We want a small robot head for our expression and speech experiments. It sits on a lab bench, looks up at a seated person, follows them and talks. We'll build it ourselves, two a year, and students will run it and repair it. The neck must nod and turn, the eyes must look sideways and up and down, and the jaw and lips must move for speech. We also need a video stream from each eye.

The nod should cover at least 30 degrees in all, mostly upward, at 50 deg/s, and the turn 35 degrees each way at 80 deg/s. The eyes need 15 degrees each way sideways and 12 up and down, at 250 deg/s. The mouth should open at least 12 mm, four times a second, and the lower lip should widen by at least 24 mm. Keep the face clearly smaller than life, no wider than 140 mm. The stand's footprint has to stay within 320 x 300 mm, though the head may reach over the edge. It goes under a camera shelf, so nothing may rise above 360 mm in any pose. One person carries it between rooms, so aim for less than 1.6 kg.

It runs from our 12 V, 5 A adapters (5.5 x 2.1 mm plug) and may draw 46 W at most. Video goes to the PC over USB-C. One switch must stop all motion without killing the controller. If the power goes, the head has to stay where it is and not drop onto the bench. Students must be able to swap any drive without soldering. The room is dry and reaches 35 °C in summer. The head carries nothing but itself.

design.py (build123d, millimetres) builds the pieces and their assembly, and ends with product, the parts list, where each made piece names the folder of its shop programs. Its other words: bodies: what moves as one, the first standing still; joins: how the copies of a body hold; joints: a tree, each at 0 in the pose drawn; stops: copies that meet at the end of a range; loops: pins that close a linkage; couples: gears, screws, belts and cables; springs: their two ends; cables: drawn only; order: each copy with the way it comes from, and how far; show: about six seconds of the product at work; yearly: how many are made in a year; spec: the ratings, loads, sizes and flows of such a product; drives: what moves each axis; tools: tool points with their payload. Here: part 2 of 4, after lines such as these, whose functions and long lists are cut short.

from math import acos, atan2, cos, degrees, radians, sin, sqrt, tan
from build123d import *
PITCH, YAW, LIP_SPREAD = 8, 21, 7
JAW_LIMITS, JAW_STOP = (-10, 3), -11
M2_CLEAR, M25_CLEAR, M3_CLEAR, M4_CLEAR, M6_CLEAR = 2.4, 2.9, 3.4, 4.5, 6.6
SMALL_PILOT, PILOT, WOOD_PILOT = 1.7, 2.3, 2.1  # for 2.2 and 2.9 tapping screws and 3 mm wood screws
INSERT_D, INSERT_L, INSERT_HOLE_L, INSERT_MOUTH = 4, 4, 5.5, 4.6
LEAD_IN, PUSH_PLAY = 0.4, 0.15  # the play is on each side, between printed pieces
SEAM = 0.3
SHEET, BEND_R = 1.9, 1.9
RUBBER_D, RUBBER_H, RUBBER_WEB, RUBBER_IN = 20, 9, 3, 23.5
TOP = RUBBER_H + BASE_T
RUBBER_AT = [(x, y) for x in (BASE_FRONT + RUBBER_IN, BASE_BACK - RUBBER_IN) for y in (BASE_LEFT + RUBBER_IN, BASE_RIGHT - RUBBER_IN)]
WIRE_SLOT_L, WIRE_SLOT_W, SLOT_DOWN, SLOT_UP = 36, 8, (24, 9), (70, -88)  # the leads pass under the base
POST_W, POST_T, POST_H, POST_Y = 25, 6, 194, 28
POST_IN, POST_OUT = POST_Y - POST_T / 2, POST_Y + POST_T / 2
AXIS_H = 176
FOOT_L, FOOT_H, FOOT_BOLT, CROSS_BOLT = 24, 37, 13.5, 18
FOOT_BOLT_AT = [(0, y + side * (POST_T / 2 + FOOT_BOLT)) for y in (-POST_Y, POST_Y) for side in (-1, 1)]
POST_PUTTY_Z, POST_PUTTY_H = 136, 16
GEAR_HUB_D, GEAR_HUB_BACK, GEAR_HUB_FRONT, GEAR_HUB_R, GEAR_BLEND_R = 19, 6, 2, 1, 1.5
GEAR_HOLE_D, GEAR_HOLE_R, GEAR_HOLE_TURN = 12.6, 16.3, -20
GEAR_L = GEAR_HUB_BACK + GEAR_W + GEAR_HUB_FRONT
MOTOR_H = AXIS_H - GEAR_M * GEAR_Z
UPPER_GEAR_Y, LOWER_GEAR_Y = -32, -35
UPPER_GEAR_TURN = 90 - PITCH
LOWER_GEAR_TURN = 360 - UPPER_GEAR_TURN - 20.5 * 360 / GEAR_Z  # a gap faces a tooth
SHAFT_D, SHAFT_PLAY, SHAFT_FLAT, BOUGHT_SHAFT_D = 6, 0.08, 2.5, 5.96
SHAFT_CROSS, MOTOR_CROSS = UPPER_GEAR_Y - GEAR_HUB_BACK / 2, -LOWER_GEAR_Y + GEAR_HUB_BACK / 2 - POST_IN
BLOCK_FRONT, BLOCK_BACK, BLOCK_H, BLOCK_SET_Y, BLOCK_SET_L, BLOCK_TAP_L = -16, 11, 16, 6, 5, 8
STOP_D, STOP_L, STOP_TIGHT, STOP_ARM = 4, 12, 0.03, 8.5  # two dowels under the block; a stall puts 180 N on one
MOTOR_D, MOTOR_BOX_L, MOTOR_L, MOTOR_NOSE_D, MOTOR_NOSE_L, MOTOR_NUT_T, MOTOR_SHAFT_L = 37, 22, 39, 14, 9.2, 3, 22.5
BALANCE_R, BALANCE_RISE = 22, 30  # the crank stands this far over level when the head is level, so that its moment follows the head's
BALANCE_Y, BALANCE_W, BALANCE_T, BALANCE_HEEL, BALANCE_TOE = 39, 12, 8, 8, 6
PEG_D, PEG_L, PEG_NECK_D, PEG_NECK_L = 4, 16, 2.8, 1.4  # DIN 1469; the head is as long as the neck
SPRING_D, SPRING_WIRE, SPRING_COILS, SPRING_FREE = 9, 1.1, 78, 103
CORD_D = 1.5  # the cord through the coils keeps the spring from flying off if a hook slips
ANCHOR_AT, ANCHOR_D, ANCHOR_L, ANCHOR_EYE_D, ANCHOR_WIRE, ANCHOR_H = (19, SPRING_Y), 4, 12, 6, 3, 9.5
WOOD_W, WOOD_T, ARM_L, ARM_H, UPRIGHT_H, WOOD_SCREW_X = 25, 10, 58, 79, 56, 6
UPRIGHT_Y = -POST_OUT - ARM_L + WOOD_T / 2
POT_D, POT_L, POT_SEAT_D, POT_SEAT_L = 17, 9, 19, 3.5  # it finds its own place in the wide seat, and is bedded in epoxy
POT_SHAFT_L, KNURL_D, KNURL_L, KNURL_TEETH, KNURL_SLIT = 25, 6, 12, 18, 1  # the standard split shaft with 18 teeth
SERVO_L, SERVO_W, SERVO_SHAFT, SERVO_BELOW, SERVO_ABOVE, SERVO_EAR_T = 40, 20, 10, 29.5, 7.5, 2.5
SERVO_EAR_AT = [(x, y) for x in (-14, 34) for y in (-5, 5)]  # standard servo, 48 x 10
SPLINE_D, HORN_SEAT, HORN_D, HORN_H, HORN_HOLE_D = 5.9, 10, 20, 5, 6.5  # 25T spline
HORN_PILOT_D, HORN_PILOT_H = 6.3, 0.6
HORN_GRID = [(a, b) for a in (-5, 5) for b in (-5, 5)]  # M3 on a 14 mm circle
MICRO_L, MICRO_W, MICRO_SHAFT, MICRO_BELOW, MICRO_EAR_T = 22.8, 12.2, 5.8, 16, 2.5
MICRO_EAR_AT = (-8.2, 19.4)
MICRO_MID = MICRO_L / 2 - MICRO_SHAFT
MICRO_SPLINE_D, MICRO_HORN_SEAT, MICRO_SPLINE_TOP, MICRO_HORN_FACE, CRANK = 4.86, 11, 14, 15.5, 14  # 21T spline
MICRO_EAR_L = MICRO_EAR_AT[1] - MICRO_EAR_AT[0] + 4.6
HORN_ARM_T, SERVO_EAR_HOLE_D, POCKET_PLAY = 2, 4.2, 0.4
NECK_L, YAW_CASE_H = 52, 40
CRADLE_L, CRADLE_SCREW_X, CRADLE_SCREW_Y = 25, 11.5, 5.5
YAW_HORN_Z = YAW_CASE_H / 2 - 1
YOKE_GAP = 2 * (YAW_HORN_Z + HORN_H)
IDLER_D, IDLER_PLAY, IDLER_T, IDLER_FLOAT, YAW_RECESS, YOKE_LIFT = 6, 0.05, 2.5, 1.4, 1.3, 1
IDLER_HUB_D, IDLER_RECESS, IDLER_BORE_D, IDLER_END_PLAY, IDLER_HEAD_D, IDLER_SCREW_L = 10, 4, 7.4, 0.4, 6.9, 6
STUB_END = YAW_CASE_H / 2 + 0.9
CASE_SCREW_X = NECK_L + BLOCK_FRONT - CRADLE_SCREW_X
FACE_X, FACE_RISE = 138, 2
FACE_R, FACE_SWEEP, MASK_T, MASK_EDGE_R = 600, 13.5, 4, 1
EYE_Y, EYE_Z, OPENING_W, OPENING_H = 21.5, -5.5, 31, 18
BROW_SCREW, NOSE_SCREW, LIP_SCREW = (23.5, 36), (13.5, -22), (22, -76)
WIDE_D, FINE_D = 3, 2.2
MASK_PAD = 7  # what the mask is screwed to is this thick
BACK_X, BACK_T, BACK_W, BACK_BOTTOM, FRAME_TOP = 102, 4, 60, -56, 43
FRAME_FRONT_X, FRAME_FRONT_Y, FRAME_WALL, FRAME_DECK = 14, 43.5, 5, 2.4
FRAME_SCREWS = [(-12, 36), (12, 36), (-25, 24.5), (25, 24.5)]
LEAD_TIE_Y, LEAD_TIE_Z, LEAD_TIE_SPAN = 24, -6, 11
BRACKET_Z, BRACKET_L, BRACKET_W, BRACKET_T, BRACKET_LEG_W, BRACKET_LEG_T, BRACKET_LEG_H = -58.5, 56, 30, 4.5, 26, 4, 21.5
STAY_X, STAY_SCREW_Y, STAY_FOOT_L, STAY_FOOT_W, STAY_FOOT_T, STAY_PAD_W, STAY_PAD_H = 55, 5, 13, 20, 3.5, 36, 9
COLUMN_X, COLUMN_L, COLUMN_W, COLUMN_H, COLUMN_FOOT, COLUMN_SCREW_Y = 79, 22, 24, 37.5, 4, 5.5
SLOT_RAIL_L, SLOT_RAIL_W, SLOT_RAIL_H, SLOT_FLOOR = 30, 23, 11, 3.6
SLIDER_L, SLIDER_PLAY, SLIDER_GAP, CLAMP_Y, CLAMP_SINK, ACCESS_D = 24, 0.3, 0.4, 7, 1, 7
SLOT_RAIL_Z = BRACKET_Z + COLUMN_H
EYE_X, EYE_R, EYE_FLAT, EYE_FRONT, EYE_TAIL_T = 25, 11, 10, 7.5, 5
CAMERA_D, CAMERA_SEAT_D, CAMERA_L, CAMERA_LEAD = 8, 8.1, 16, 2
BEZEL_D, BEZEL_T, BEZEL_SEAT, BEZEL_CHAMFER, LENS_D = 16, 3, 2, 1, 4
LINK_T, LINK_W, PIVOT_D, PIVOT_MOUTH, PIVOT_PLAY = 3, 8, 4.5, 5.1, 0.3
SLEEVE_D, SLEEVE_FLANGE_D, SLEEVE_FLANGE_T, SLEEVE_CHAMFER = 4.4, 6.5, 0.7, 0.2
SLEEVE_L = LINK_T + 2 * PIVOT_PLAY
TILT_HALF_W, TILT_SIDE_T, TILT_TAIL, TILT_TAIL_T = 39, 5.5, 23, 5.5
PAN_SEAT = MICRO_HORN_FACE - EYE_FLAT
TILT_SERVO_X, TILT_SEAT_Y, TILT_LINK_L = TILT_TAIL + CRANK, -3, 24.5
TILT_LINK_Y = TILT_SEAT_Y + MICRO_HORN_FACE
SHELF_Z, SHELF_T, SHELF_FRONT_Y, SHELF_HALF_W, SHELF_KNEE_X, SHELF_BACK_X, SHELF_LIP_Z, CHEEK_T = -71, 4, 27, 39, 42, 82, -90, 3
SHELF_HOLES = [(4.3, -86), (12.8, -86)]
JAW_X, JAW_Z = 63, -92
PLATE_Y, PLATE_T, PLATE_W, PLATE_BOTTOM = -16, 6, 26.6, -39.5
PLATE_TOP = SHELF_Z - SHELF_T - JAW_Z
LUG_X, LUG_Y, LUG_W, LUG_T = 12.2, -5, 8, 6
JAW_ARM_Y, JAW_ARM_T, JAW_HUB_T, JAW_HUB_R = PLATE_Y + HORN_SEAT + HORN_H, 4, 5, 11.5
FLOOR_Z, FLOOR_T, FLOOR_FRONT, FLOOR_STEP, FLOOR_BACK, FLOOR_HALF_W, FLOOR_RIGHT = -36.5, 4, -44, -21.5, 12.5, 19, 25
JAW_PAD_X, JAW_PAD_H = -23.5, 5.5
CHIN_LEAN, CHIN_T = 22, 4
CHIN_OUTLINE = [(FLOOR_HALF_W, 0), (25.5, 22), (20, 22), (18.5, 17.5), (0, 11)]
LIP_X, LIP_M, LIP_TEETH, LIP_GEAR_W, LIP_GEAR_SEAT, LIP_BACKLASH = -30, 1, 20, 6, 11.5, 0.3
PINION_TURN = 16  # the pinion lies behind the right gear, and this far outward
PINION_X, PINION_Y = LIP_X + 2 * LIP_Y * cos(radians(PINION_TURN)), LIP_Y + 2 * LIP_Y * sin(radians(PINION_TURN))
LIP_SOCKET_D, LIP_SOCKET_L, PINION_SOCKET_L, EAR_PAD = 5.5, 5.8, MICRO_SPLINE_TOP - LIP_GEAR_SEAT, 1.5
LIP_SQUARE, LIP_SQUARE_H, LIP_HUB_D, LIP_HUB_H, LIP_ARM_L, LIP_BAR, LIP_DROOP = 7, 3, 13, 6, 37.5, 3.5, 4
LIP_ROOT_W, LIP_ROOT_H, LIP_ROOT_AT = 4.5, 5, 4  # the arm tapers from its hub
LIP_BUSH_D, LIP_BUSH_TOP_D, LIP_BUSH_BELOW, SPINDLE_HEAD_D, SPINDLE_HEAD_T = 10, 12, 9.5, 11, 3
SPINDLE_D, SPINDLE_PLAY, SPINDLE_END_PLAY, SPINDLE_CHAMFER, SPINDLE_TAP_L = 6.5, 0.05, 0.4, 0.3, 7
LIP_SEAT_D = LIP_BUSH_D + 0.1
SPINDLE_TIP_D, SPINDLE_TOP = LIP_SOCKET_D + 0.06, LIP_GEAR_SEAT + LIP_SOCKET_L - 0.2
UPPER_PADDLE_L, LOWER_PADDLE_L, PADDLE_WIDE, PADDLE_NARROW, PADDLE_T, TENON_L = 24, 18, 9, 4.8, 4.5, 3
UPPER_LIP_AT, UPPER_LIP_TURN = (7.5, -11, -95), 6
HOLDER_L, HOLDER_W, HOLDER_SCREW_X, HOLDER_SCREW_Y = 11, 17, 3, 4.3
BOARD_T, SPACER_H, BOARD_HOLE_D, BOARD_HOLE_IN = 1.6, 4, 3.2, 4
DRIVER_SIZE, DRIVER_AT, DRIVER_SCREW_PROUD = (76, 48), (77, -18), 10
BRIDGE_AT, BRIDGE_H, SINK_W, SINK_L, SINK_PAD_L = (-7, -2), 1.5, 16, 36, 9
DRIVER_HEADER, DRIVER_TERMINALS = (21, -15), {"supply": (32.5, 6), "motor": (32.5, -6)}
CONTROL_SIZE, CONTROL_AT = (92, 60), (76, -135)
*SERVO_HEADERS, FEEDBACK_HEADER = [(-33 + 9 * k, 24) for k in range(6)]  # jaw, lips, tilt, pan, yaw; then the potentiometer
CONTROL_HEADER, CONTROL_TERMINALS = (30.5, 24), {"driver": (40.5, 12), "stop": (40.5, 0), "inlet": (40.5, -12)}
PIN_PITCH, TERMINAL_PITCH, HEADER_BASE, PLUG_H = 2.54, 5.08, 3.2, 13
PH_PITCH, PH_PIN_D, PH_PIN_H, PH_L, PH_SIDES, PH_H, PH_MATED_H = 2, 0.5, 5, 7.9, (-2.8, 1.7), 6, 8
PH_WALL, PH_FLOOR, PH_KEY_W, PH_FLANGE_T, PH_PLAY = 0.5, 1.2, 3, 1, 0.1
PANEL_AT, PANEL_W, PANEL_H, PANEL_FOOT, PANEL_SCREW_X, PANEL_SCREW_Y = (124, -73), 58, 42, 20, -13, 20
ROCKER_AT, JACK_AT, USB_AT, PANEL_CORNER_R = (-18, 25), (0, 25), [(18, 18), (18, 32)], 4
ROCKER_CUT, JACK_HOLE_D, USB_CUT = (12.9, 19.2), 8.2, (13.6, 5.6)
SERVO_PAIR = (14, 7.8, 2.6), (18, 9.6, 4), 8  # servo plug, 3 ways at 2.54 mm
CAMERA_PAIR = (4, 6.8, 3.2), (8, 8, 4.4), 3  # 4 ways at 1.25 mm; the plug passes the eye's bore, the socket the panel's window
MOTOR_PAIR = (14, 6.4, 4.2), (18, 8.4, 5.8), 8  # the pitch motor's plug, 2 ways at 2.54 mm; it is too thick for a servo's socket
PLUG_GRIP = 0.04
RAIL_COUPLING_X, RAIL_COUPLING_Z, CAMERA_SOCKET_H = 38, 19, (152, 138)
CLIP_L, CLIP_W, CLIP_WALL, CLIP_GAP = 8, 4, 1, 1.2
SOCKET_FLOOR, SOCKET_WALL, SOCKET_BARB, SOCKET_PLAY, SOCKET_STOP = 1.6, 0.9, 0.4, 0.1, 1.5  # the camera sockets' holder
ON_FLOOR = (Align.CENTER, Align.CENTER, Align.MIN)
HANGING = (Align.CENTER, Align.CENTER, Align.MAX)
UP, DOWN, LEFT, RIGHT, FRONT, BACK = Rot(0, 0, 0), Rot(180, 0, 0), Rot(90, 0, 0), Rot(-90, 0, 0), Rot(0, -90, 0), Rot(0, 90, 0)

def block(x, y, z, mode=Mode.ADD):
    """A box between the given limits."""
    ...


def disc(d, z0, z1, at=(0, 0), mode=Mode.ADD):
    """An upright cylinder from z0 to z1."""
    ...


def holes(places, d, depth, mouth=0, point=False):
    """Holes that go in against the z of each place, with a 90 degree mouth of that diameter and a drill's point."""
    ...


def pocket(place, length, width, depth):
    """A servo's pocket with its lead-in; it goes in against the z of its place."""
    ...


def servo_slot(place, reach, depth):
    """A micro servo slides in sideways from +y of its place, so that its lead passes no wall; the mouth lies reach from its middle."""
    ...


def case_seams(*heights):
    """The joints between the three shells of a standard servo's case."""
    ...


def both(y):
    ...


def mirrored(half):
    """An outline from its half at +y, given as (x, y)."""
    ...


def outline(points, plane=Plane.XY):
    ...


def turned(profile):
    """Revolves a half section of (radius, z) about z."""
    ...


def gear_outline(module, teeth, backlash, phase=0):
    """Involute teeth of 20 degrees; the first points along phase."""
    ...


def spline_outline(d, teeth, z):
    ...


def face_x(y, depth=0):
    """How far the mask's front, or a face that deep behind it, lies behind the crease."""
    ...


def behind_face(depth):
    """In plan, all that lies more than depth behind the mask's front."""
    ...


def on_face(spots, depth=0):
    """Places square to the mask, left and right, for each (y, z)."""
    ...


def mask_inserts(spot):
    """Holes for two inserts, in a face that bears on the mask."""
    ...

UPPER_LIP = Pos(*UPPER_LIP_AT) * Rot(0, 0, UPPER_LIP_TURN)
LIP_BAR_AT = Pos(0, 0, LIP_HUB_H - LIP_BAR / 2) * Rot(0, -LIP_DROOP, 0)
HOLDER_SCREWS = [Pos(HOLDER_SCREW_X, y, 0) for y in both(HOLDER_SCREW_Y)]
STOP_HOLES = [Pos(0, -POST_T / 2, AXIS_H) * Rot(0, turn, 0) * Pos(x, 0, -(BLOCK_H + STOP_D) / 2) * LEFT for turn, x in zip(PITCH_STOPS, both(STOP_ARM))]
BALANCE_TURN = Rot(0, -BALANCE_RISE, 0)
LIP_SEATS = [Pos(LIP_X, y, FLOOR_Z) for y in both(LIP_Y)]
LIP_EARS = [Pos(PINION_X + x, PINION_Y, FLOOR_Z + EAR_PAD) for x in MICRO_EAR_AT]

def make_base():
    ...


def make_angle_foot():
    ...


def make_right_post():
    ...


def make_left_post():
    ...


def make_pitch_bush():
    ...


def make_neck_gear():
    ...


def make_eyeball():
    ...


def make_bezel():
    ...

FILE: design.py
def make_tie_bar():
    with BuildPart() as bar:
        with BuildSketch():
            SlotCenterToCenter(2 * EYE_Y, LINK_W, rotation=90)
        extrude(amount=LINK_T)
        holes([Pos(0, y, LINK_T) for y in (-EYE_Y, 0, EYE_Y)], PIVOT_D, LINK_T, PIVOT_MOUTH)
    return bar.part


def make_tilt_link():
    with BuildPart() as link:
        with BuildSketch():
            SlotCenterToCenter(TILT_LINK_L, LINK_W, rotation=90)
        extrude(amount=LINK_T)
        holes([Pos(0, y, LINK_T) for y in both(TILT_LINK_L / 2)], PIVOT_D, LINK_T, PIVOT_MOUTH)
    return link.part


def make_pivot_sleeve():
    bore, r, flange, top = M2_CLEAR / 2, SLEEVE_D / 2, SLEEVE_FLANGE_D / 2, SLEEVE_L + SLEEVE_FLANGE_T
    with BuildPart() as sleeve:
        turned([(bore, 0), (r - SLEEVE_CHAMFER, 0), (r, SLEEVE_CHAMFER), (r, SLEEVE_L), (flange, SLEEVE_L), (flange, top), (bore, top)])
    return sleeve.part


# ---- Mouth
def make_mouth_shelf():
    under, front = SHELF_Z - SHELF_T, face_x(SHELF_FRONT_Y, MASK_T)
    plan = lambda wall: outline(mirrored([(0, SHELF_FRONT_Y - wall), (front, SHELF_FRONT_Y - wall), (SHELF_KNEE_X, SHELF_HALF_W - wall), (SHELF_BACK_X, SHELF_HALF_W - wall)]), Plane.XY.offset(SHELF_LIP_Z))
    with BuildPart() as shelf:
        extrude(plan(0), SHELF_Z - SHELF_LIP_Z, dir=(0, 0, 1))
        extrude(behind_face(MASK_T), 100, both=True, mode=Mode.INTERSECT)
        extrude(plan(CHEEK_T) & behind_face(MASK_T + MASK_PAD).moved(Pos(0, 0, SHELF_LIP_Z)), under - SHELF_LIP_Z, dir=(0, 0, 1), mode=Mode.SUBTRACT)
        cheek = [(front + 5, SHELF_LIP_Z), (SHELF_KNEE_X, under), (SHELF_BACK_X, under), (SHELF_BACK_X, SHELF_LIP_Z)]
        extrude(outline(cheek, Plane.XZ), SHELF_HALF_W, both=True, mode=Mode.SUBTRACT)
        mask_inserts(LIP_SCREW)
        holes(on_face(SHELF_HOLES, MASK_T), FINE_D, 1.5)
        holes([Pos(JAW_X + x, LUG_Y, SHELF_Z) for x in both(LUG_X)], INSERT_D, SHELF_T, INSERT_MOUTH)
        holes([UPPER_LIP * Pos(0, 0, SHELF_LIP_Z - UPPER_LIP_AT[2]) * at * DOWN for at in HOLDER_SCREWS], SMALL_PILOT, 7)
    return shelf.part


def make_lip_holder():
    top = SHELF_LIP_Z - UPPER_LIP_AT[2]
    with BuildPart() as holder:
        block((0, HOLDER_L), both(HOLDER_W / 2), (-LIP_BAR / 2, top))
        fillet(holder.edges().filter_by(Axis.Z).group_by(Axis.X)[-1], 3)
        block((-TENON_L + 0.2, 0), both(LIP_BAR / 2), both(LIP_BAR / 2))
        holes([Pos(0, 0, top) * at for at in HOLDER_SCREWS], M2_CLEAR, top + LIP_BAR / 2)
    return holder.part


def make_mouth_plate():
    """It hangs under the shelf by two lugs, and carries the jaw servo; sizes count from the jaw's axis."""
    wide = LUG_X + LUG_W / 2
    with BuildPart() as plate:
        half = [(PLATE_TOP, wide), (PLATE_TOP - LUG_T, wide), (PLATE_TOP - 12, PLATE_W / 2), (PLATE_BOTTOM, PLATE_W / 2)]
        extrude(outline([(x, z) for z, x in mirrored(half)], Plane.XZ.offset(-PLATE_Y)), PLATE_T, dir=(0, 1, 0))
        for side in both(1):
            block((side * (wide - LUG_W), side * wide), (PLATE_Y, LUG_Y + 6), (PLATE_TOP - LUG_T, PLATE_TOP))
        pocket(Pos(0, PLATE_Y, SERVO_SHAFT - SERVO_L / 2) * LEFT, SERVO_W, SERVO_L, PLATE_T)
        holes([Pos(y, PLATE_Y, -x) * LEFT for x, y in SERVO_EAR_AT], M3_CLEAR, PLATE_T)
        holes([Pos(x, LUG_Y, PLATE_TOP) for x in both(LUG_X)], M3_CLEAR, LUG_T)
    return plate.part


def make_jaw():
    under = FLOOR_Z - FLOOR_T
    chin = Plane((FLOOR_FRONT, 0, under), x_dir=(0, 1, 0), z_dir=(cos(radians(CHIN_LEAN)), 0, sin(radians(CHIN_LEAN))))
    with BuildPart() as jaw:
        plan = [(FLOOR_FRONT, -FLOOR_HALF_W), (FLOOR_STEP, -FLOOR_HALF_W), (FLOOR_STEP, -6), (FLOOR_BACK, -6), (FLOOR_BACK, FLOOR_RIGHT), (FLOOR_STEP, FLOOR_RIGHT), (FLOOR_FRONT, FLOOR_HALF_W)]
        extrude(outline(plan, Plane.XY.offset(under)), FLOOR_T, dir=(0, 0, 1))
        extrude(outline([(y, z) for z, y in mirrored([(z, y) for y, z in CHIN_OUTLINE])], chin), CHIN_T, dir=chin.z_dir)
        with BuildSketch(Plane.XZ.offset(-JAW_ARM_Y)):
            Polygon((-17, FLOOR_Z), (JAW_HUB_R - 0.5, FLOOR_Z), (JAW_HUB_R - 0.5, 0), (-17, 0), align=None)
            Circle(JAW_HUB_R)
        extrude(amount=-JAW_ARM_T)
        with Locations(Pos(0, JAW_ARM_Y + JAW_ARM_T, 0) * RIGHT):
            Cone(JAW_HUB_R, JAW_HUB_R + JAW_ARM_T - JAW_HUB_T, JAW_HUB_T - JAW_ARM_T, align=ON_FLOOR)
        extrude(outline([(JAW_ARM_Y + JAW_ARM_T, FLOOR_Z), (PINION_Y - 7, FLOOR_Z), (JAW_ARM_Y + JAW_ARM_T, -12)], Plane.YZ.offset(4)), 4, dir=(1, 0, 0))
        holes([Pos(0, JAW_ARM_Y, 0) * LEFT], HORN_HOLE_D, JAW_HUB_T)
        holes([Pos(x, JAW_ARM_Y, z) * LEFT for x, z in HORN_GRID], M3_CLEAR, JAW_HUB_T)
        with Locations(*LIP_EARS):  # pads under the lip servo's ears
            Box(5.4, 8, EAR_PAD, align=HANGING)
        servo_slot(Pos(PINION_X + MICRO_MID, PINION_Y, FLOOR_Z + EAR_PAD), FLOOR_RIGHT - PINION_Y, FLOOR_T + EAR_PAD)
        holes(LIP_EARS, SMALL_PILOT, FLOOR_T + EAR_PAD)
        holes(LIP_SEATS, LIP_SEAT_D, FLOOR_T, LIP_SEAT_D + 2 * LEAD_IN)
        # The stop pad lies flat on the mouth plate's front edge before the left lip gear reaches it
        low, high = (Vector(-PLATE_W / 2, 0, PLATE_BOTTOM + rise).rotate(Axis.Y, -JAW_STOP) for rise in (0, JAW_PAD_H))
        pad = [(JAW_PAD_X, under), (FLOOR_STEP, under), (low.X, low.Z), (high.X, high.Z), (JAW_PAD_X, high.Z)]
        extrude(outline(pad, Plane.XZ.offset(-PLATE_Y)), PLATE_T, dir=(0, 1, 0))
    return jaw.part


def make_lip_pinion():
    with BuildPart() as pinion:
        extrude(gear_outline(LIP_M, LIP_TEETH, LIP_BACKLASH, 90 / LIP_TEETH), LIP_GEAR_W, dir=(0, 0, 1))
        extrude(spline_outline(MICRO_SPLINE_D, 21, 0), PINION_SOCKET_L, dir=(0, 0, 1), mode=Mode.SUBTRACT)  # 21T servo spline
        holes([DOWN], M2_CLEAR, LIP_GEAR_W)
    return pinion.part


def make_lip_gear():
    with BuildPart() as gear:
        extrude(gear_outline(LIP_M, LIP_TEETH, LIP_BACKLASH, 90 / LIP_TEETH), LIP_GEAR_W, dir=(0, 0, 1))
        block(both(LIP_SQUARE / 2), both(LIP_SQUARE / 2), (LIP_GEAR_W, LIP_GEAR_W + LIP_SQUARE_H))
        chamfer(gear.edges().group_by(Axis.Z)[-1], LEAD_IN)
        holes([DOWN], LIP_SOCKET_D, LIP_SOCKET_L, LIP_SOCKET_D + 0.6, point=True)
        holes([DOWN], M2_CLEAR, LIP_GEAR_W + LIP_SQUARE_H)
    return gear.part


def make_lip_arm():
    with BuildPart() as arm:
        disc(LIP_HUB_D, 0, LIP_HUB_H)
        chamfer(arm.edges().group_by(Axis.Z)[-1], 1)
        for reach, width, height in (LIP_ROOT_AT, LIP_ROOT_W, LIP_ROOT_H), (LIP_ARM_L, LIP_BAR, LIP_BAR), (LIP_ARM_L + TENON_L - 0.2, LIP_BAR, LIP_BAR):
            with BuildSketch(Plane(LIP_BAR_AT * Pos(-reach, 0, (LIP_BAR - height) / 2) * FRONT)) as bar:
                Rectangle(height, width)
                chamfer(bar.vertices(), 0.6)
        loft(ruled=True)
        block(both(LIP_SQUARE / 2 + PUSH_PLAY), both(LIP_SQUARE / 2 + PUSH_PLAY), (0, LIP_SQUARE_H + 0.3), Mode.SUBTRACT)
        holes([Pos(0, 0, LIP_HUB_H)], M2_CLEAR, LIP_HUB_H)
        holes([Pos(0, -LIP_HUB_D / 2, LIP_HUB_H / 2) * LEFT], 2, 1.2)  # the small hole in the hub's side
    return arm.part


def paddle(length):
    """Its back is at x = 0, its wide end at +y."""
    with BuildPart() as piece:
        with BuildSketch(Plane.YZ) as face:
            Polygon(*mirrored([(length / 2, PADDLE_WIDE / 2), (-length / 2, PADDLE_NARROW / 2)]), align=None)
            fillet(face.vertices(), 1)
        extrude(amount=-PADDLE_T)
        chamfer(piece.faces().sort_by(Axis.X)[0].edges(), LEAD_IN)
        block((-TENON_L, 0), both(LIP_BAR / 2 + PUSH_PLAY), both(LIP_BAR / 2 + PUSH_PLAY), Mode.SUBTRACT)
    return piece.part


def make_upper_paddle():
    return paddle(UPPER_PADDLE_L)


def make_lower_paddle():
    return paddle(LOWER_PADDLE_L)


def make_lip_bush():
    top, r = LIP_GEAR_SEAT - SPINDLE_END_PLAY, LIP_BUSH_D / 2
    with BuildPart() as bush:
        turned([(0, top), (LIP_BUSH_TOP_D / 2, top), (LIP_BUSH_TOP_D / 2, 0), (r, 0), (r, LEAD_IN - LIP_BUSH_BELOW), (r - LEAD_IN, -LIP_BUSH_BELOW), (0, -LIP_BUSH_BELOW)])
        holes([Pos(0, 0, -LIP_BUSH_BELOW) * DOWN], SPINDLE_D, top + LIP_BUSH_BELOW, SPINDLE_D + 2 * LEAD_IN)
    return bush.part


def make_lip_spindle():
    """The gear is pressed onto its knurled tip, and screwed down on the shoulder."""
    head, r, tip = -LIP_BUSH_BELOW, (SPINDLE_D - SPINDLE_PLAY) / 2, SPINDLE_TIP_D / 2
    with BuildPart() as spindle:
        turned([(0, head - SPINDLE_HEAD_T), (SPINDLE_HEAD_D / 2, head - SPINDLE_HEAD_T), (SPINDLE_HEAD_D / 2, head), (r, head), (r, LIP_GEAR_SEAT), (tip, LIP_GEAR_SEAT), (tip, SPINDLE_TOP - SPINDLE_CHAMFER), (tip - SPINDLE_CHAMFER, SPINDLE_TOP), (0, SPINDLE_TOP)])
        holes([Pos(0, 0, SPINDLE_TOP)], 2, SPINDLE_TAP_L)
        holes([Pos(0, 0, SPINDLE_TOP)], 1.6, SPINDLE_TAP_L + 2, point=True)
    return spindle.part


# ---- Bought units
def make_gearmotor():
    with BuildPart() as motor:
        disc(MOTOR_D, -MOTOR_BOX_L, 0)
        disc(MOTOR_D - 1.5, 5 - MOTOR_L, -MOTOR_BOX_L)
        fillet(motor.edges().group_by(Axis.Z)[0], 2)
        disc(26, -MOTOR_L, 5 - MOTOR_L)
        disc(MOTOR_D, -6 - SEAM, -6, mode=Mode.SUBTRACT)  # the seam of the gearbox's lid
        disc(MOTOR_D - 2 * SEAM, -6 - SEAM, -6)
        for y in both(8):
            block(both(1.5), (y - 0.3, y + 0.3), (-MOTOR_L - 3, -MOTOR_L))
        disc(MOTOR_NOSE_D, 0, MOTOR_NOSE_L)
        disc(SHAFT_D, -8.1, MOTOR_NOSE_L, mode=Mode.SUBTRACT)
    return motor.part


def make_gearmotor_shaft():
    with BuildPart() as shaft:
        disc(BOUGHT_SHAFT_D, -8, MOTOR_SHAFT_L)
        chamfer(shaft.edges().group_by(Axis.Z)[-1], LEAD_IN)
        block((SHAFT_FLAT, SHAFT_D), both(SHAFT_D), (MOTOR_NOSE_L + 0.3, MOTOR_SHAFT_L), Mode.SUBTRACT)
        holes([Pos(SHAFT_FLAT, 0, MOTOR_CROSS) * BACK], 3, SHAFT_D)
    return shaft.part


def make_potentiometer():
    with BuildPart() as pot:
        disc(POT_D, 0, POT_L)
        disc(7.5, POT_L, POT_L + 7)
        block(both(7.5), (0, 13), (POT_L - 1.5, POT_L))
        for x in (-5, 0, 5):
            block((x - 1, x + 1), (13, 18), (POT_L - 1, POT_L - 0.5))
        disc(SHAFT_D, 3.9, POT_L + 7, mode=Mode.SUBTRACT)
    return pot.part


def make_potentiometer_shaft():
    """Its teeth bite into the gear's bore, and its two sprung halves keep them there."""
    end = POT_L + POT_SHAFT_L
    with BuildPart() as shaft:
        disc(BOUGHT_SHAFT_D, 4, end - KNURL_L)
        extrude(spline_outline(KNURL_D, KNURL_TEETH, end - KNURL_L), KNURL_L, dir=(0, 0, 1))
        block(both(KNURL_D), both(KNURL_SLIT / 2), (end - KNURL_L + 2, end), Mode.SUBTRACT)
    return shaft.part


def make_yaw_servo():
    """Its output is on top; opposite, the bottom cover carries a tapped stub for the idler disc."""
    half = YAW_CASE_H / 2
    with BuildPart() as case:
        block((-SERVO_SHAFT, SERVO_L - SERVO_SHAFT), both(SERVO_W / 2), both(half))
        fillet(case.edges().filter_by(Axis.Z), 1)
        case_seams(-13, 9)
        disc(SPLINE_D + 0.16, -0.1, half, mode=Mode.SUBTRACT)
        holes([Pos(0, 0, half)], 10, YAW_RECESS)
        holes([DOWN * Pos(0, 0, half)], IDLER_HUB_D + 1, IDLER_RECESS)
        disc(IDLER_D - IDLER_PLAY, -STUB_END, IDLER_RECESS - half)
        chamfer(case.edges().group_by(Axis.Z)[0], 0.2)
        holes([DOWN * Pos(0, 0, STUB_END)], 3, IDLER_SCREW_L + 2)
        holes([way * Pos(CASE_SCREW_X, y, half) for way in (UP, DOWN) for y in both(CRADLE_SCREW_Y)], 2.5, 6)
    return case.part


def make_yaw_output():
    with BuildPart() as shaft:
        disc(SPLINE_D + 0.1, 0, YAW_HORN_Z)
        extrude(spline_outline(SPLINE_D, 25, YAW_HORN_Z), 3.5, dir=(0, 0, 1))
        holes([Pos(0, 0, YAW_HORN_Z + 3.5)], 3, 6)
    return shaft.part


def make_idler_disc():
    hub, rim, back = YAW_CASE_H / 2 - IDLER_RECESS + IDLER_FLOAT - YAW_HORN_Z, HORN_D / 2, HORN_H - IDLER_T
    with BuildPart() as idler:
        turned([(IDLER_D / 2, hub), (IDLER_HUB_D / 2, hub), (IDLER_HUB_D / 2, back), (rim, back), (rim, HORN_H - LEAD_IN), (rim - LEAD_IN, HORN_H), (IDLER_D / 2, HORN_H)])
        holes([Pos(0, 0, HORN_H)], IDLER_BORE_D, YOKE_GAP / 2 - STUB_END + IDLER_END_PLAY)
        holes([Pos(*at, HORN_H) for at in HORN_GRID], 3, IDLER_T)
    return idler.part

def make_jaw_servo():
    """The ears' upper face is at z = 0."""
    near, far = -SERVO_SHAFT, SERVO_L - SERVO_SHAFT
    with BuildPart() as case:
        block((near, far), both(SERVO_W / 2), (-SERVO_BELOW, SERVO_ABOVE))
        fillet(case.edges().filter_by(Axis.Z), 1)
        case_seams(6 - SERVO_BELOW, -7)
        block((near - 6.8, far + 6.8), both(SERVO_W / 2 - 1), (-SERVO_EAR_T, 0))
        disc(13, SERVO_ABOVE, HORN_SEAT - 0.5)
        disc(SPLINE_D + 0.16, -0.1, HORN_SEAT, mode=Mode.SUBTRACT)
        holes([Pos(*at, 0) for at in SERVO_EAR_AT], SERVO_EAR_HOLE_D, SERVO_EAR_T)
        corners = [(x, y) for x in (near + 2.8, far - 2.8) for y in both(SERVO_W / 2 - 2.8)]
        holes([Pos(*at, -SERVO_BELOW) * DOWN for at in corners], 4, 1.5)
        for at in corners:  # the heads of the case screws
            disc(3.4, 0.3 - SERVO_BELOW, 1.5 - SERVO_BELOW, at)
            with Locations(Pos(*at, 0.3 - SERVO_BELOW) * DOWN):
                cross_recess(3.4, 0)
    return case.part


def make_jaw_output():
    with BuildPart() as shaft:
        disc(SPLINE_D + 0.1, 0, HORN_SEAT)
        extrude(spline_outline(SPLINE_D, 25, HORN_SEAT), 3.5, dir=(0, 0, 1))
        holes([Pos(0, 0, HORN_SEAT + 3.5)], 3, 6)
    return shaft.part


def make_disc_horn():
    with BuildPart() as horn:
        disc(9, 0, 2)
        disc(HORN_D, 2, HORN_H)
        chamfer(horn.edges().group_by(Axis.Z)[-1], LEAD_IN)
        disc(HORN_PILOT_D, HORN_H, HORN_H + HORN_PILOT_H)
        chamfer(horn.edges().group_by(Axis.Z)[-1], 0.3)
        extrude(spline_outline(SPLINE_D, 25, 0), 3.5, dir=(0, 0, 1), mode=Mode.SUBTRACT)
        holes([Pos(0, 0, HORN_H + HORN_PILOT_H)], 3.2, HORN_H)
        holes([Pos(*at, HORN_H) for at in HORN_GRID], 3, 3)
    return horn.part


def make_micro_servo():
    """The ears' lower face is at z = 0."""
    with BuildPart() as case:
        block((-MICRO_SHAFT, MICRO_L - MICRO_SHAFT), both(MICRO_W / 2), (-MICRO_BELOW, 6.7))
        block([MICRO_MID + x for x in both(MICRO_EAR_L / 2)], both(MICRO_W / 2), (0, MICRO_EAR_T))
        disc(11.4, 6.7, MICRO_HORN_SEAT - 0.3)
        disc(5, 6.7, MICRO_HORN_SEAT - 0.3, (6, 0))
        disc(MICRO_SPLINE_D + 0.1, 3.9, MICRO_HORN_SEAT, mode=Mode.SUBTRACT)
        holes([Pos(x, 0, MICRO_EAR_T) for x in MICRO_EAR_AT], 2.3, MICRO_EAR_T)
    return case.part


def make_micro_output():
    with BuildPart() as shaft:
        disc(MICRO_SPLINE_D + 0.04, 4, MICRO_HORN_SEAT)
        extrude(spline_outline(MICRO_SPLINE_D, 21, MICRO_HORN_SEAT), MICRO_SPLINE_TOP - MICRO_HORN_SEAT, dir=(0, 0, 1))
        holes([Pos(0, 0, MICRO_SPLINE_TOP)], 2, 6)
    return shaft.part


def make_arm_horn():
    with BuildPart() as horn:
        disc(7, MICRO_HORN_SEAT, MICRO_HORN_FACE)
        with BuildSketch(Plane.XY.offset(MICRO_HORN_FACE)):
            with Locations((CRANK / 2, 0)):
                SlotCenterToCenter(CRANK, 5.5)
        extrude(amount=-HORN_ARM_T)
        extrude(spline_outline(MICRO_SPLINE_D, 21, MICRO_HORN_SEAT), MICRO_SPLINE_TOP - MICRO_HORN_SEAT, dir=(0, 0, 1), mode=Mode.SUBTRACT)
        holes([Pos(0, 0, MICRO_HORN_FACE)], 2.2, 2)
        holes([Pos(CRANK, 0, MICRO_HORN_FACE)], 2, HORN_ARM_T)
    return horn.part


def make_camera():
    with BuildPart() as camera:
        disc(CAMERA_D, BEZEL_SEAT - CAMERA_L, BEZEL_SEAT)
    return camera.part


def make_stop_pin():
    with BuildPart() as pin:
        disc(STOP_D, 0, STOP_L)
        chamfer(pin.edges().filter_by(GeomType.CIRCLE), LEAD_IN)
    return pin.part


def make_spring_peg():
    with BuildPart() as peg:
        disc(PEG_D, 0, PEG_L)
        chamfer(peg.edges().filter_by(GeomType.CIRCLE), LEAD_IN)
        disc(PEG_D, PEG_L - 2 * PEG_NECK_L, PEG_L - PEG_NECK_L, mode=Mode.SUBTRACT)
        disc(PEG_NECK_D, PEG_L - 2 * PEG_NECK_L, PEG_L - PEG_NECK_L)
    return peg.part


def make_spring_anchor():
    """An eye bolt; its collar bears at z = 0"""
    with BuildPart() as anchor:
        turned([(0, -ANCHOR_L), (0.4 * ANCHOR_D, -ANCHOR_L), (ANCHOR_D / 2, 0.1 * ANCHOR_D - ANCHOR_L), (ANCHOR_D / 2, 0), (5, 0), (5, 2), (1.2, ANCHOR_H - ANCHOR_EYE_D / 2 - 1), (0, ANCHOR_H - ANCHOR_EYE_D / 2 - 1)])
        with Locations(Pos(0, 0, ANCHOR_H) * BACK):
            Torus((ANCHOR_EYE_D + ANCHOR_WIRE) / 2, ANCHOR_WIRE / 2)
    return anchor.part


def make_spring_cord():
    """It is drawn taut from hook to hook, without its slack and its ties"""
    with BuildPart() as cord:
        disc(CORD_D, 0, SPRING_L)
    return cord.part


def make_rubber_foot():
    with BuildPart() as foot:
        turned([(1.6, 0), (RUBBER_D / 2, 0), (RUBBER_D / 2 - 1.5, -RUBBER_H), (5.5, -RUBBER_H), (5.5, -RUBBER_WEB), (1.6, -RUBBER_WEB)])
    return foot.part


def make_bridge_chip():  # HSOP-8
    with BuildPart() as chip:
        Box(3.9, 4.9, BRIDGE_H, align=ON_FLOOR)
        with GridLocations(0, 1.27, 1, 4):
            Box(6, 0.4, 0.3, align=ON_FLOOR)
    return chip.part


def make_sink_pad():
    with BuildPart() as pad:
        Box(SINK_W, SINK_PAD_L, BRIDGE_H, align=ON_FLOOR)
    return pad.part


def make_heat_sink():
    with BuildPart() as sink:
        Box(SINK_W, SINK_L, 2.5, align=ON_FLOOR)
        with GridLocations(4.9, 0, 4, 1):
            Box(1.3, SINK_L, 11, align=ON_FLOOR)
    return sink.part


def make_header(pins):  # 2.54 mm header with a polarising wall
    with BuildPart() as header:
        block(both(pins * PIN_PITCH / 2), (-2.9, 2.9), (0, HEADER_BASE))
        block(both((pins - 1) * PIN_PITCH / 2), (-2.9, -1.9), (HEADER_BASE, 11.5))
        with GridLocations(PIN_PITCH, 0, pins, 1):
            Cylinder(0.4, 10.5, align=ON_FLOOR)
    return header.part


def make_plug(pins):
    with BuildPart() as plug:
        block(both(pins * PIN_PITCH / 2 + 0.2), (-1.9, 2.6), (0, PLUG_H))
        for side in both(1):
            block((side * ((pins - 1) * PIN_PITCH / 2 + 0.2), side * (pins * PIN_PITCH / 2 + 0.2)), (-2.7, -1.9), (0, 8))
        with GridLocations(PIN_PITCH, 0, pins, 1):
            Cylinder(0.4, 8, align=ON_FLOOR, mode=Mode.SUBTRACT)
    return plug.part


def make_feedback_header():  # JST B3B-PH-K
    with BuildPart() as header:
        block(both(PH_L / 2), PH_SIDES, (0, PH_H))
        block(both(PH_L / 2 - PH_WALL), (PH_SIDES[0] + PH_WALL, PH_SIDES[1] - PH_WALL), (PH_FLOOR, PH_H), Mode.SUBTRACT)
        block(both(PH_KEY_W / 2), (0, PH_SIDES[1]), (PH_FLOOR, PH_H), Mode.SUBTRACT)
        with GridLocations(PH_PITCH, 0, 3, 1):
            Cylinder(PH_PIN_D / 2, PH_PIN_H, align=ON_FLOOR)
    return header.part


def make_feedback_plug():  # JST PHR-3
    inset, height = PH_WALL + PH_PLAY, PH_MATED_H - PH_FLOOR
    with BuildPart() as plug:
        block(both(PH_L / 2 - inset), (PH_SIDES[0] + inset, PH_SIDES[1] - inset), (0, height))
        block(both(PH_KEY_W / 2 - PH_PLAY), (0, PH_SIDES[1]), (0, height))
        chamfer(plug.edges().group_by(Axis.Z)[0], LEAD_IN)
        block(both(PH_L / 2), PH_SIDES, (height - PH_FLANGE_T, height))
        with GridLocations(PH_PITCH, 0, 3, 1):
            Cylinder(PH_PIN_D / 2, PH_PIN_H, align=ON_FLOOR, mode=Mode.SUBTRACT)
    return plug.part


def keyed_plug(pair, less=0):
    """It points along +x into its socket, whose mouth is at x = 0 and whose back lies on z = 0; two bevels key it."""
    (length, width, height), socket, depth = pair
    with BuildPart(mode=Mode.PRIVATE) as plug:
        block((depth - length, depth), both((width - less) / 2), [socket[2] / 2 + z for z in both((height - less) / 2)])
        chamfer(plug.edges().filter_by(Axis.X).group_by(Axis.Z)[-1], 0.8)
    return plug.part


def keyed_socket(pair):
    (length, width, height), plug = pair[1], keyed_plug(pair, PLUG_GRIP)
    with BuildPart() as socket:
        block((0, length), both(width / 2), (0, height))
        add(plug, mode=Mode.SUBTRACT)
    return socket.part


def make_lead_plug():
    return keyed_plug(SERVO_PAIR)


def make_lead_coupling():  # the socket at the start of an extension
    return keyed_socket(SERVO_PAIR)


def make_camera_plug():
    return keyed_plug(CAMERA_PAIR)


def make_camera_socket():
    return keyed_socket(CAMERA_PAIR)


def make_motor_plug():
    return keyed_plug(MOTOR_PAIR)


def make_motor_socket():
    return keyed_socket(MOTOR_PAIR)


def make_lead_clip():
    """It sticks to the yaw servo's side, and grips the flat tilt lead beside the yaw axis"""
    with BuildPart() as clip:
        Box(CLIP_L, CLIP_W + 2 * CLIP_WALL, CLIP_GAP + 2 * CLIP_WALL, align=ON_FLOOR)
        block(both(CLIP_L), (-CLIP_W / 2, CLIP_W), (CLIP_WALL, CLIP_WALL + CLIP_GAP), Mode.SUBTRACT)
    return clip.part


def make_rocker():
    with BuildPart() as rocker:
        Box(19, 12.7, 11, align=HANGING)
        Box(21, 15, 2, align=ON_FLOOR)
        extrude(outline([(-8.3, 2), (8.3, 2), (8.3, 5), (-8.3, 3)], Plane.XZ), 5, both=True)
        for x in both(3.5):
            block((x - 0.4, x + 0.4), both(2.4), (-17, -11))
    return rocker.part


def make_jack():
    with BuildPart() as jack:
        turned([(0, -13), (3.25, -13), (3.25, -8), (4, -8), (4, 0), (5, 0), (5, 2), (2.85, 2), (2.85, -7), (1, -7), (1, 1), (0, 1)])
    return jack.part


def make_usb_socket():
    with BuildPart() as socket:
        Box(USB_CUT[1] - 0.1, USB_CUT[0] - 0.1, 10, align=HANGING)
        Box(9.3, 15.8, 2, align=ON_FLOOR)
        for x in both(USB_CUT[1] / 2):
            block((x - 0.4, x + 0.4), both(2), (-SHEET - 2, -SHEET))
        with BuildSketch(Plane.XY.offset(2)):
            SlotOverall(8.4, 2.6, rotation=90)
        extrude(amount=-6.5, mode=Mode.SUBTRACT)
    return socket.part


def make_cable_tie():
    """It goes through a hole of the upper gear and round its rim; x runs outward from the gear's axis."""
    inner, outer, back, front = 21.9, 30.3, GEAR_HUB_BACK, GEAR_L + 6.5
    with BuildPart() as tie:
        with BuildSketch(Plane.XZ):
            with Locations(((inner + outer) / 2, (back + front) / 2)):
                RectangleRounded(outer - inner + 2, front - back + 2, 1.4)
                RectangleRounded(outer - inner, front - back, 0.4, mode=Mode.SUBTRACT)
        extrude(amount=1.25, both=True)
        block((inner - 4, inner - 0.5), both(2.2), (front - 8, front - 4))
        with Locations(Pos(inner - 2.2, 0, front - 6) * Rot(0, 0, 115)):
            block((0, 28), both(0.6), both(0.5))
    return tie.part


def make_lead_tie():
    """It holds the camera and pan leads to the back plate, whose front is at x = 0"""
    front, back, span = -2.3, BACK_T + 0.5, LEAD_TIE_SPAN - 1
    with BuildPart() as tie:
        with BuildSketch(Plane.XZ):
            with Locations(((front + back) / 2, 0)):
                RectangleRounded(back - front + 2, span + 2, 1.4)
                RectangleRounded(back - front, span, 0.4, mode=Mode.SUBTRACT)
        extrude(amount=1.25, both=True)
        block((BACK_T, BACK_T + 4), both(2.2), both(2.2))
    return tie.part


def make_lead_clamp():
    """It hangs under the base and grips the leads between its foam and its lid"""
    with BuildPart() as clamp:
        Box(34, 10, 7.5, align=HANGING)
        block(both(15), both(5), (-6.5, -4.3), Mode.SUBTRACT)
    return clamp.part


def make_tape():
    with BuildPart() as tape:
        under = [(-25, 0), (-8, 0), (-2.5, 3), (2.5, 3), (8, 0), (19, 0)]
        extrude(outline(under + [(x, z + 0.3) for x, z in reversed(under)], Plane.XZ), 9.5, both=True)
    return tape.part


def make_putty():
    """The band round the wooden bracket's corner, with z = 0 at the joint; it is kneaded on by hand, and drawn smooth"""
    with BuildPart() as putty:
        block(both(WOOD_W / 2 + 1.5), (-WOOD_T / 2 - 1.5, WOOD_T / 2 + 1), (-WOOD_T, 7))
        fillet(putty.edges(), 1.4)
        block(both(WOOD_W / 2), (-WOOD_T / 2, WOOD_T), (-WOOD_T, WOOD_T), Mode.SUBTRACT)
    return putty.part


def make_post_putty():
    """The patch round the left post's front corner, over the motor; it is drawn smooth too"""
    with BuildPart() as putty:
        block((-POST_W / 2 - 1.5, POST_W / 4), (-POST_T / 2 - 1.5, POST_T / 2 - 0.3), (0, POST_PUTTY_H))
        fillet(putty.edges(), 1.2)
        Box(POST_W, POST_T, POST_PUTTY_H, align=ON_FLOOR, mode=Mode.SUBTRACT)
    return putty.part


# ---- Fasteners
PAN_HEADS = {2: (4, 1.6), 2.2: (4.2, 1.83), 2.5: (5, 2.1), 2.9: (5.5, 2.41), 3: (5.6, 2.4)}
NUTS = {2: (4, 1.6), 3: (5.5, 2.4), 4: (7, 3.2), 6: (10, 5.2), 8: (13, 4), 14: (18, MOTOR_NUT_T)}


def cross_recess(head_d, top):
    for turn in (0, 90):
        with Locations(Pos(0, 0, top) * Rot(0, 0, turn)):
            Box(0.5 * head_d, 0.13 * head_d, 0.2 * head_d, align=HANGING, mode=Mode.SUBTRACT)


def make_pan_screw(d, length, tapping=False):
    head_d, head_h = PAN_HEADS[d]
    tip_r, tip_l = (0.1 * d, 0.8 * d) if tapping else (0.38 * d, 0.12 * d)
    with BuildPart() as screw:
        turned([(0, -length), (tip_r, -length), (d / 2, tip_l - length), (d / 2, 0), (head_d / 2, 0), (head_d / 2, head_h / 2), (0.3 * head_d, head_h), (0, head_h)])
        cross_recess(head_d, head_h)
    return screw.part


def make_sunk_screw(head_d, length, wood=False):
    tip_r, tip_l = (0.1, 3.6) if wood else (1.2, 0.3)
    with BuildPart() as screw:
        turned([(0, -length), (tip_r, -length), (1.5, tip_l - length), (1.5, 1.5 - head_d / 2), (head_d / 2, 0), (0, 0)])
        cross_recess(head_d, 0)
    return screw.part


def make_cheese_screw(length):  # ISO 1207, M3
    with BuildPart() as screw:
        disc(5.5, 0, 2)
        fillet(screw.edges().group_by(Axis.Z)[-1], 0.3)
        disc(3, -length, 0)
        block(both(3), both(0.4), (1.1, 2), Mode.SUBTRACT)
    return screw.part


def make_button_screw(length, flange=0):  # ISO 7380, M3, grade 10.9
    with BuildPart() as screw:
        turned([(0, -length), (1.15, -length), (1.5, 0.35 - length), (1.5, 0), (2.85, 0), (2.85, 0.25), (2.3, 1), (1.2, 1.65), (0, 1.65)])
        if flange:
            disc(flange, 0, 0.6)
        with BuildSketch(Plane.XY.offset(1.65)):
            RegularPolygon(1, 6, major_radius=False)
        extrude(amount=-1.1, mode=Mode.SUBTRACT)
    return screw.part


def make_set_screw(length):
    with BuildPart() as screw:
        turned([(0, -length), (1.5, -length), (2, 0.5 - length), (2, 0), (0, 0)])
        with BuildSketch():
            RegularPolygon(1, 6, major_radius=False)
        extrude(amount=-2.3, mode=Mode.SUBTRACT)
    return screw.part


def hexagon(across, height):
    with BuildSketch() as sketch:
        RegularPolygon(across / 2, 6, major_radius=False)
    extrude(sketch.sketch, height)
    turned_down = [(0, 0), (across / 2, 0), (0.6 * across, 0.06 * across), (0.6 * across, height - 0.06 * across), (across / 2, height), (0, height)]
    revolve(outline(turned_down, Plane.XZ), Axis.Z, mode=Mode.INTERSECT)


def make_bolt(length):
    with BuildPart() as bolt:
        hexagon(10, 4)
        turned([(0, -length), (2.4, -length), (3, 0.6 - length), (3, 0), (0, 0)])
    return bolt.part


def make_nut(d):
    with BuildPart() as nut:
        hexagon(*NUTS[d])
        Hole(d / 2)
    return nut.part


def make_lock_nut():  # ISO 10511
    with BuildPart() as nut:
        hexagon(*NUTS[3])
        turned([(0, 2.4), (2.6, 2.4), (2.6, 3.5), (2.2, 4), (0, 4)])
        Hole(1.5)
    return nut.part


def make_ring(bore, outside, z0, z1):
    """A washer, spacer or insert."""
    with BuildPart() as ring:
        disc(outside, z0, z1)
        disc(bore, z0, z1, mode=Mode.SUBTRACT)
    return ring.part


# ---- Where things sit
WORLD = Location()
NECK = Pos(0, 0, TOP + AXIS_H) * Rot(0, PITCH, 0)
YAW_SERVO = NECK * Pos(-NECK_L, 0, 0)
YOKE = YAW_SERVO * Rot(0, 0, YAW)
FACE = YOKE * Pos(-FACE_X, 0, FACE_RISE)
EYES = FACE * Pos(EYE_X, 0, EYE_Z)
JAW = FACE * Pos(JAW_X, 0, JAW_Z)
MOTOR = Pos(0, -POST_IN, TOP + MOTOR_H) * LEFT
POT = Pos(0, UPRIGHT_Y + WOOD_T / 2 - POT_SEAT_L, TOP + MOTOR_H) * RIGHT
UPPER_GEAR = Pos(0, UPPER_GEAR_Y, TOP + AXIS_H) * LEFT * Rot(0, 0, UPPER_GEAR_TURN)
LOWER_GEAR = Pos(0, LOWER_GEAR_Y, TOP + MOTOR_H) * LEFT * Rot(0, 0, LOWER_GEAR_TURN)
TIE = UPPER_GEAR * Rot(0, 0, GEAR_HOLE_TURN - 95)  # so that it stays clear through the whole range
UPRIGHT = Pos(0, UPRIGHT_Y, TOP + ARM_H + WOOD_T / 2)
BALANCE = NECK * Pos(0, BALANCE_Y, 0) * BALANCE_TURN
PEG, ANCHOR = BALANCE * Pos(BALANCE_R, -BALANCE_T / 2, 0) * RIGHT, Pos(*ANCHOR_AT, TOP)
SPRING_FOOT = (ANCHOR * Pos(0, 0, ANCHOR_H + (ANCHOR_EYE_D - SPRING_WIRE) / 2)).position  # the lower hook pulls under the eye's top
SPRING_HEAD = (Pos(0, 0, (PEG_NECK_D + SPRING_WIRE) / 2) * PEG * Pos(0, 0, PEG_L - 1.5 * PEG_NECK_L)).position  # the upper one lies in the peg's neck
SPRING_L = round((SPRING_HEAD - SPRING_FOOT).length, 1)
SPRING = Plane(SPRING_FOOT, z_dir=SPRING_HEAD - SPRING_FOOT).location
CRADLE = NECK * Pos(BLOCK_FRONT, 0, 0)
YAW_HORNS = [YOKE * way * Pos(0, 0, YAW_HORN_Z) for way in (UP, DOWN)]
SLOT_RAIL = FACE * Pos(COLUMN_X, 0, SLOT_RAIL_Z)
SHAFT_UP = RIGHT * Rot(0, 0, 90)  # a servo on end, with its shaft at the top and pointing right
TILT_SERVO = EYES * Pos(TILT_SERVO_X, TILT_SEAT_Y, TILT_LINK_L) * SHAFT_UP
TILT_HORN = TILT_SERVO * Rot(0, 0, 90)
PAN_SERVO = EYES * Pos(0, 0, PAN_SEAT) * DOWN
EYEBALLS = [EYES * Pos(0, y, 0) for y in both(EYE_Y)]
JAW_SERVO = JAW * Pos(0, PLATE_Y, 0) * SHAFT_UP
JAW_HORN = JAW_SERVO * Pos(0, 0, HORN_SEAT)
LIP_SERVO, LIP_BUSHES = JAW * Pos(PINION_X, PINION_Y, FLOOR_Z + EAR_PAD), [JAW * at for at in LIP_SEATS]
LIP_GEARS = [at * Pos(0, 0, LIP_GEAR_SEAT) * Rot(0, 0, turn) for at, turn in zip(LIP_BUSHES + [LIP_SERVO], (LIP_SPREAD, -LIP_SPREAD, 2 * PINION_TURN + LIP_SPREAD))]
LIP_ARMS = [gear * Pos(0, 0, LIP_GEAR_W) for gear in LIP_GEARS[:2]]
PADDLES = [arm * LIP_BAR_AT * Pos(-LIP_ARM_L, 0, 0) * Rot(flip, 0, 0) for arm, flip in zip(LIP_ARMS, (0, 180))]
DRIVER, CONTROL = Pos(*DRIVER_AT, TOP + SPACER_H), Pos(*CONTROL_AT, TOP + SPACER_H)
SERVO_SOCKETS, FEEDBACK_SOCKET = [CONTROL * Pos(*at, BOARD_T) for at in SERVO_HEADERS], CONTROL * Pos(*FEEDBACK_HEADER, BOARD_T)
LINK_SOCKETS = [CONTROL * Pos(*CONTROL_HEADER, BOARD_T), DRIVER * Pos(*DRIVER_HEADER, BOARD_T) * Rot(0, 0, 90)]
PANEL = Pos(*PANEL_AT, TOP)
ROCKER, JACK, USB_SOCKETS = PANEL * Pos(0, *ROCKER_AT) * BACK, PANEL * Pos(0, *JACK_AT) * BACK, [PANEL * Pos(0, *at) * BACK for at in USB_AT]
RAIL_FLARE = degrees(atan2(FRAME_FRONT_Y - BACK_W / 2, BACK_X - FRAME_FRONT_X))
RAIL_COUPLING_Y = FRAME_FRONT_Y - FRAME_WALL - (RAIL_COUPLING_X - FRAME_FRONT_X) * tan(radians(RAIL_FLARE))
# The couplings of the lip, jaw, yaw, tilt and pan servos, and the tilt lead's second one, in front of the motor
COUPLINGS = [Pos(-38, -14, TOP) * Rot(0, 0, -40), Pos(-231, -128, 0) * Rot(0, 0, -75), Pos(12, 66, TOP),
             *[FACE * Pos(RAIL_COUPLING_X, side * RAIL_COUPLING_Y, RAIL_COUPLING_Z) * Rot(0, 0, -side * RAIL_FLARE) * way for side, way in zip(both(1), (RIGHT, LEFT))],
             Pos(0, -POST_IN, TOP + MOTOR_H) * Rot(0, -30, 0) * Pos(4, 0, (MOTOR_D + SERVO_PAIR[1][1]) / 2 + 0.2) * RIGHT * Rot(0, 0, 180)]
CAMERA_SOCKETS = [Pos(0, POST_OUT + SOCKET_FLOOR, TOP + z) * RIGHT for z in CAMERA_SOCKET_H]
SOCKET_HOLDER = Pos(0, POST_OUT + SOCKET_FLOOR, TOP + sum(CAMERA_SOCKET_H) / 2) * RIGHT
MOTOR_COUPLING = Pos(60, -65, TOP) * Rot(0, 0, 25)
LEAD_CLIP = YAW_SERVO * Pos(-4, -SERVO_W / 2, -5) * LEFT
EAR_SCREWS = [at * Pos(x, 0, 0) * seat for at, seat in ((TILT_SERVO, Pos(0, 0, MICRO_EAR_T)), (PAN_SERVO, DOWN), (LIP_SERVO, Pos(0, 0, MICRO_EAR_T))) for x in MICRO_EAR_AT]
TAPE, LEAD_CLAMP = Pos(-8, -87, TOP), Pos(SLOT_UP[0], SLOT_UP[1] + 20, RUBBER_H)
LEAD_TIE = FACE * Pos(BACK_X, LEAD_TIE_Y, LEAD_TIE_Z)
# Each pivot is a sleeve that a screw clamps to this face: the eyes above and below, their tails, the tilt axis, the tilt frame's tail; then the two horns
PIVOTS = [*[eye * way * Pos(0, 0, EYE_FLAT) for eye in EYEBALLS for way in (UP, DOWN)], *[eye * Pos(CRANK, 0, -EYE_FLAT) * DOWN for eye in EYEBALLS],
          *[EYES * way * Pos(0, 0, TILT_HALF_W) for way in (LEFT, RIGHT)], EYES * Pos(TILT_TAIL, TILT_LINK_Y, 0) * RIGHT,
          *[horn * Pos(CRANK, 0, MICRO_HORN_FACE) for horn in (PAN_SERVO, TILT_HORN)]]
ON_SLEEVE = Pos(0, 0, SLEEVE_L + SLEEVE_FLANGE_T)
MASK_SCREWS = [FACE * at for at in on_face([BROW_SCREW, NOSE_SCREW, LIP_SCREW])]
INSERTS = [*zip(("Top frame", "Top frame", "Nose stay", "Nose stay", "Mouth shelf", "Mouth shelf"), [at * Pos(0, 0, -MASK_T) for at in MASK_SCREWS]),
           *[("Slider", SLOT_RAIL * Pos(0, y, SLOT_RAIL_H - SLIDER_GAP)) for y in both(CLAMP_Y)],
           *[("Mouth shelf", FACE * Pos(JAW_X + x, LUG_Y, SHELF_Z)) for x in both(LUG_X)],
           *[("Eye bracket", FACE * Pos(STAY_X, y, BRACKET_Z)) for y in both(STAY_SCREW_Y)],
           *[("Top frame", FACE * Pos(BACK_X, y, z) * BACK) for y, z in FRAME_SCREWS]]
SLOT_TURNS = (0, 10, 65, 0, 50, 20)

if __name__ == "__main__":
    nut_3, nut_6, insert = make_nut(3), make_nut(6), make_ring(3, INSERT_D, -INSERT_L, 0)
    washer_3, washer_6, spacer = make_ring(3.2, 7, 0, 0.5), make_ring(6.4, 12, 0, 1.6), make_ring(3.2, 6, 0, SPACER_H)
    m2x5, m2x8, m2x12, m25x6 = make_pan_screw(2, 5), make_pan_screw(2, 8), make_pan_screw(2, 12), make_pan_screw(2.5, 6)
    m3x5, m3x6, m3x8, m3x10, m3x12, m3x16, m3x35 = (make_pan_screw(3, length) for length in (5, 6, 8, 10, 12, 16, 35))
    ear_screw, pivot_screw, holder_screw = (make_pan_screw(2.2, length, True) for length in (8, 9.5, 13))
    short_screw, long_screw = (make_pan_screw(2.9, length, True) for length in (9.5, 16))
    sunk_screw, wood_screw, mask_screw = make_sunk_screw(6.7, 12), make_sunk_screw(6, 25, True), make_cheese_screw(8)
    foot_bolt, cross_bolt, stop_pin, block_screw = make_bolt(16), make_bolt(20), make_stop_pin(), make_set_screw(BLOCK_SET_L)
    hub_screw, driver_screw, lock_nut, nut_2, sink_pad = make_button_screw(25), make_cheese_screw(25), make_lock_nut(), make_nut(2), make_sink_pad()
    rubber_foot, angle_foot, bush, neck_gear = make_rubber_foot(), make_angle_foot(), make_pitch_bush(), make_neck_gear()
    disc_horn, arm_horn, micro_servo, micro_output = make_disc_horn(), make_arm_horn(), make_micro_servo(), make_micro_output()
    eyeball, camera, bezel, sleeve = make_eyeball(), make_camera(), make_bezel(), make_pivot_sleeve()
    lip_gear, lip_arm, lower_paddle, lip_bush, spindle = make_lip_gear(), make_lip_arm(), make_lower_paddle(), make_lip_bush(), make_lip_spindle()
    header_3, header_5, plug_3, plug_5, usb_socket = make_header(3), make_header(5), make_plug(3), make_plug(5), make_usb_socket()
    lead_plug, coupling, camera_plug, camera_socket = make_lead_plug(), make_lead_coupling(), make_camera_plug(), make_camera_socket()
    below = lambda at, gap=0: Pos(*at, RUBBER_H - gap) * DOWN
    assembly = Compound(children=[
        Pos(0, 0, RUBBER_H) * make_base(),  # Base-1
        *[Pos(*at, RUBBER_H) * rubber_foot for at in RUBBER_AT],  # Rubber foot
        *[Pos(*at, TOP - 0.05) * sunk_screw for at in RUBBER_AT],  # Foot screw
        *[below(at, RUBBER_WEB) * nut_3 for at in RUBBER_AT],  # Foot nut
        *[Pos(0, y, TOP) * Rot(0, 0, turn) * Pos(0, -POST_T / 2, 0) * angle_foot for y in both(POST_Y) for turn in (0, 180)],  # Angle foot
        *[Pos(*at, TOP + SHEET) * foot_bolt for at in FOOT_BOLT_AT],  # Foot bolt
        *[below(at) * washer_6 for at in FOOT_BOLT_AT],  # Washer M6
        *[below(at, 1.6) * nut_6 for at in FOOT_BOLT_AT],  # Nut M6
        Pos(0, -POST_Y, TOP) * make_left_post(),  # Left post-1
        Pos(0, POST_Y, TOP) * make_right_post(),  # Right post-1
        *[Pos(0, y, TOP + CROSS_BOLT) * way * cross_bolt for y, way in zip(both(POST_OUT + SHEET), (LEFT, RIGHT))],  # Cross bolt
        *[Pos(0, y, TOP + CROSS_BOLT) * way * nut_6 for y, way in zip(both(POST_IN - SHEET), (RIGHT, LEFT))],  # Nut M6
        *[Pos(0, POST_Y, TOP) * at * Pos(0, 0, -POST_T) * stop_pin for at in STOP_HOLES],  # Stop pin
        *[Pos(0, y, TOP + AXIS_H) * way * bush for y, way in zip(both(POST_IN), (RIGHT, LEFT))],  # Pitch bush
        MOTOR * make_gearmotor(),  # Gearmotor-1
        MOTOR * Rot(0, 0, LOWER_GEAR_TURN) * make_gearmotor_shaft(),  # Gearmotor shaft-1
        MOTOR * Pos(0, 0, POST_T) * make_nut(14),  # Motor nut-1
        Pos(0, -POST_Y, TOP + POST_PUTTY_Z) * make_post_putty(),  # Post putty-1
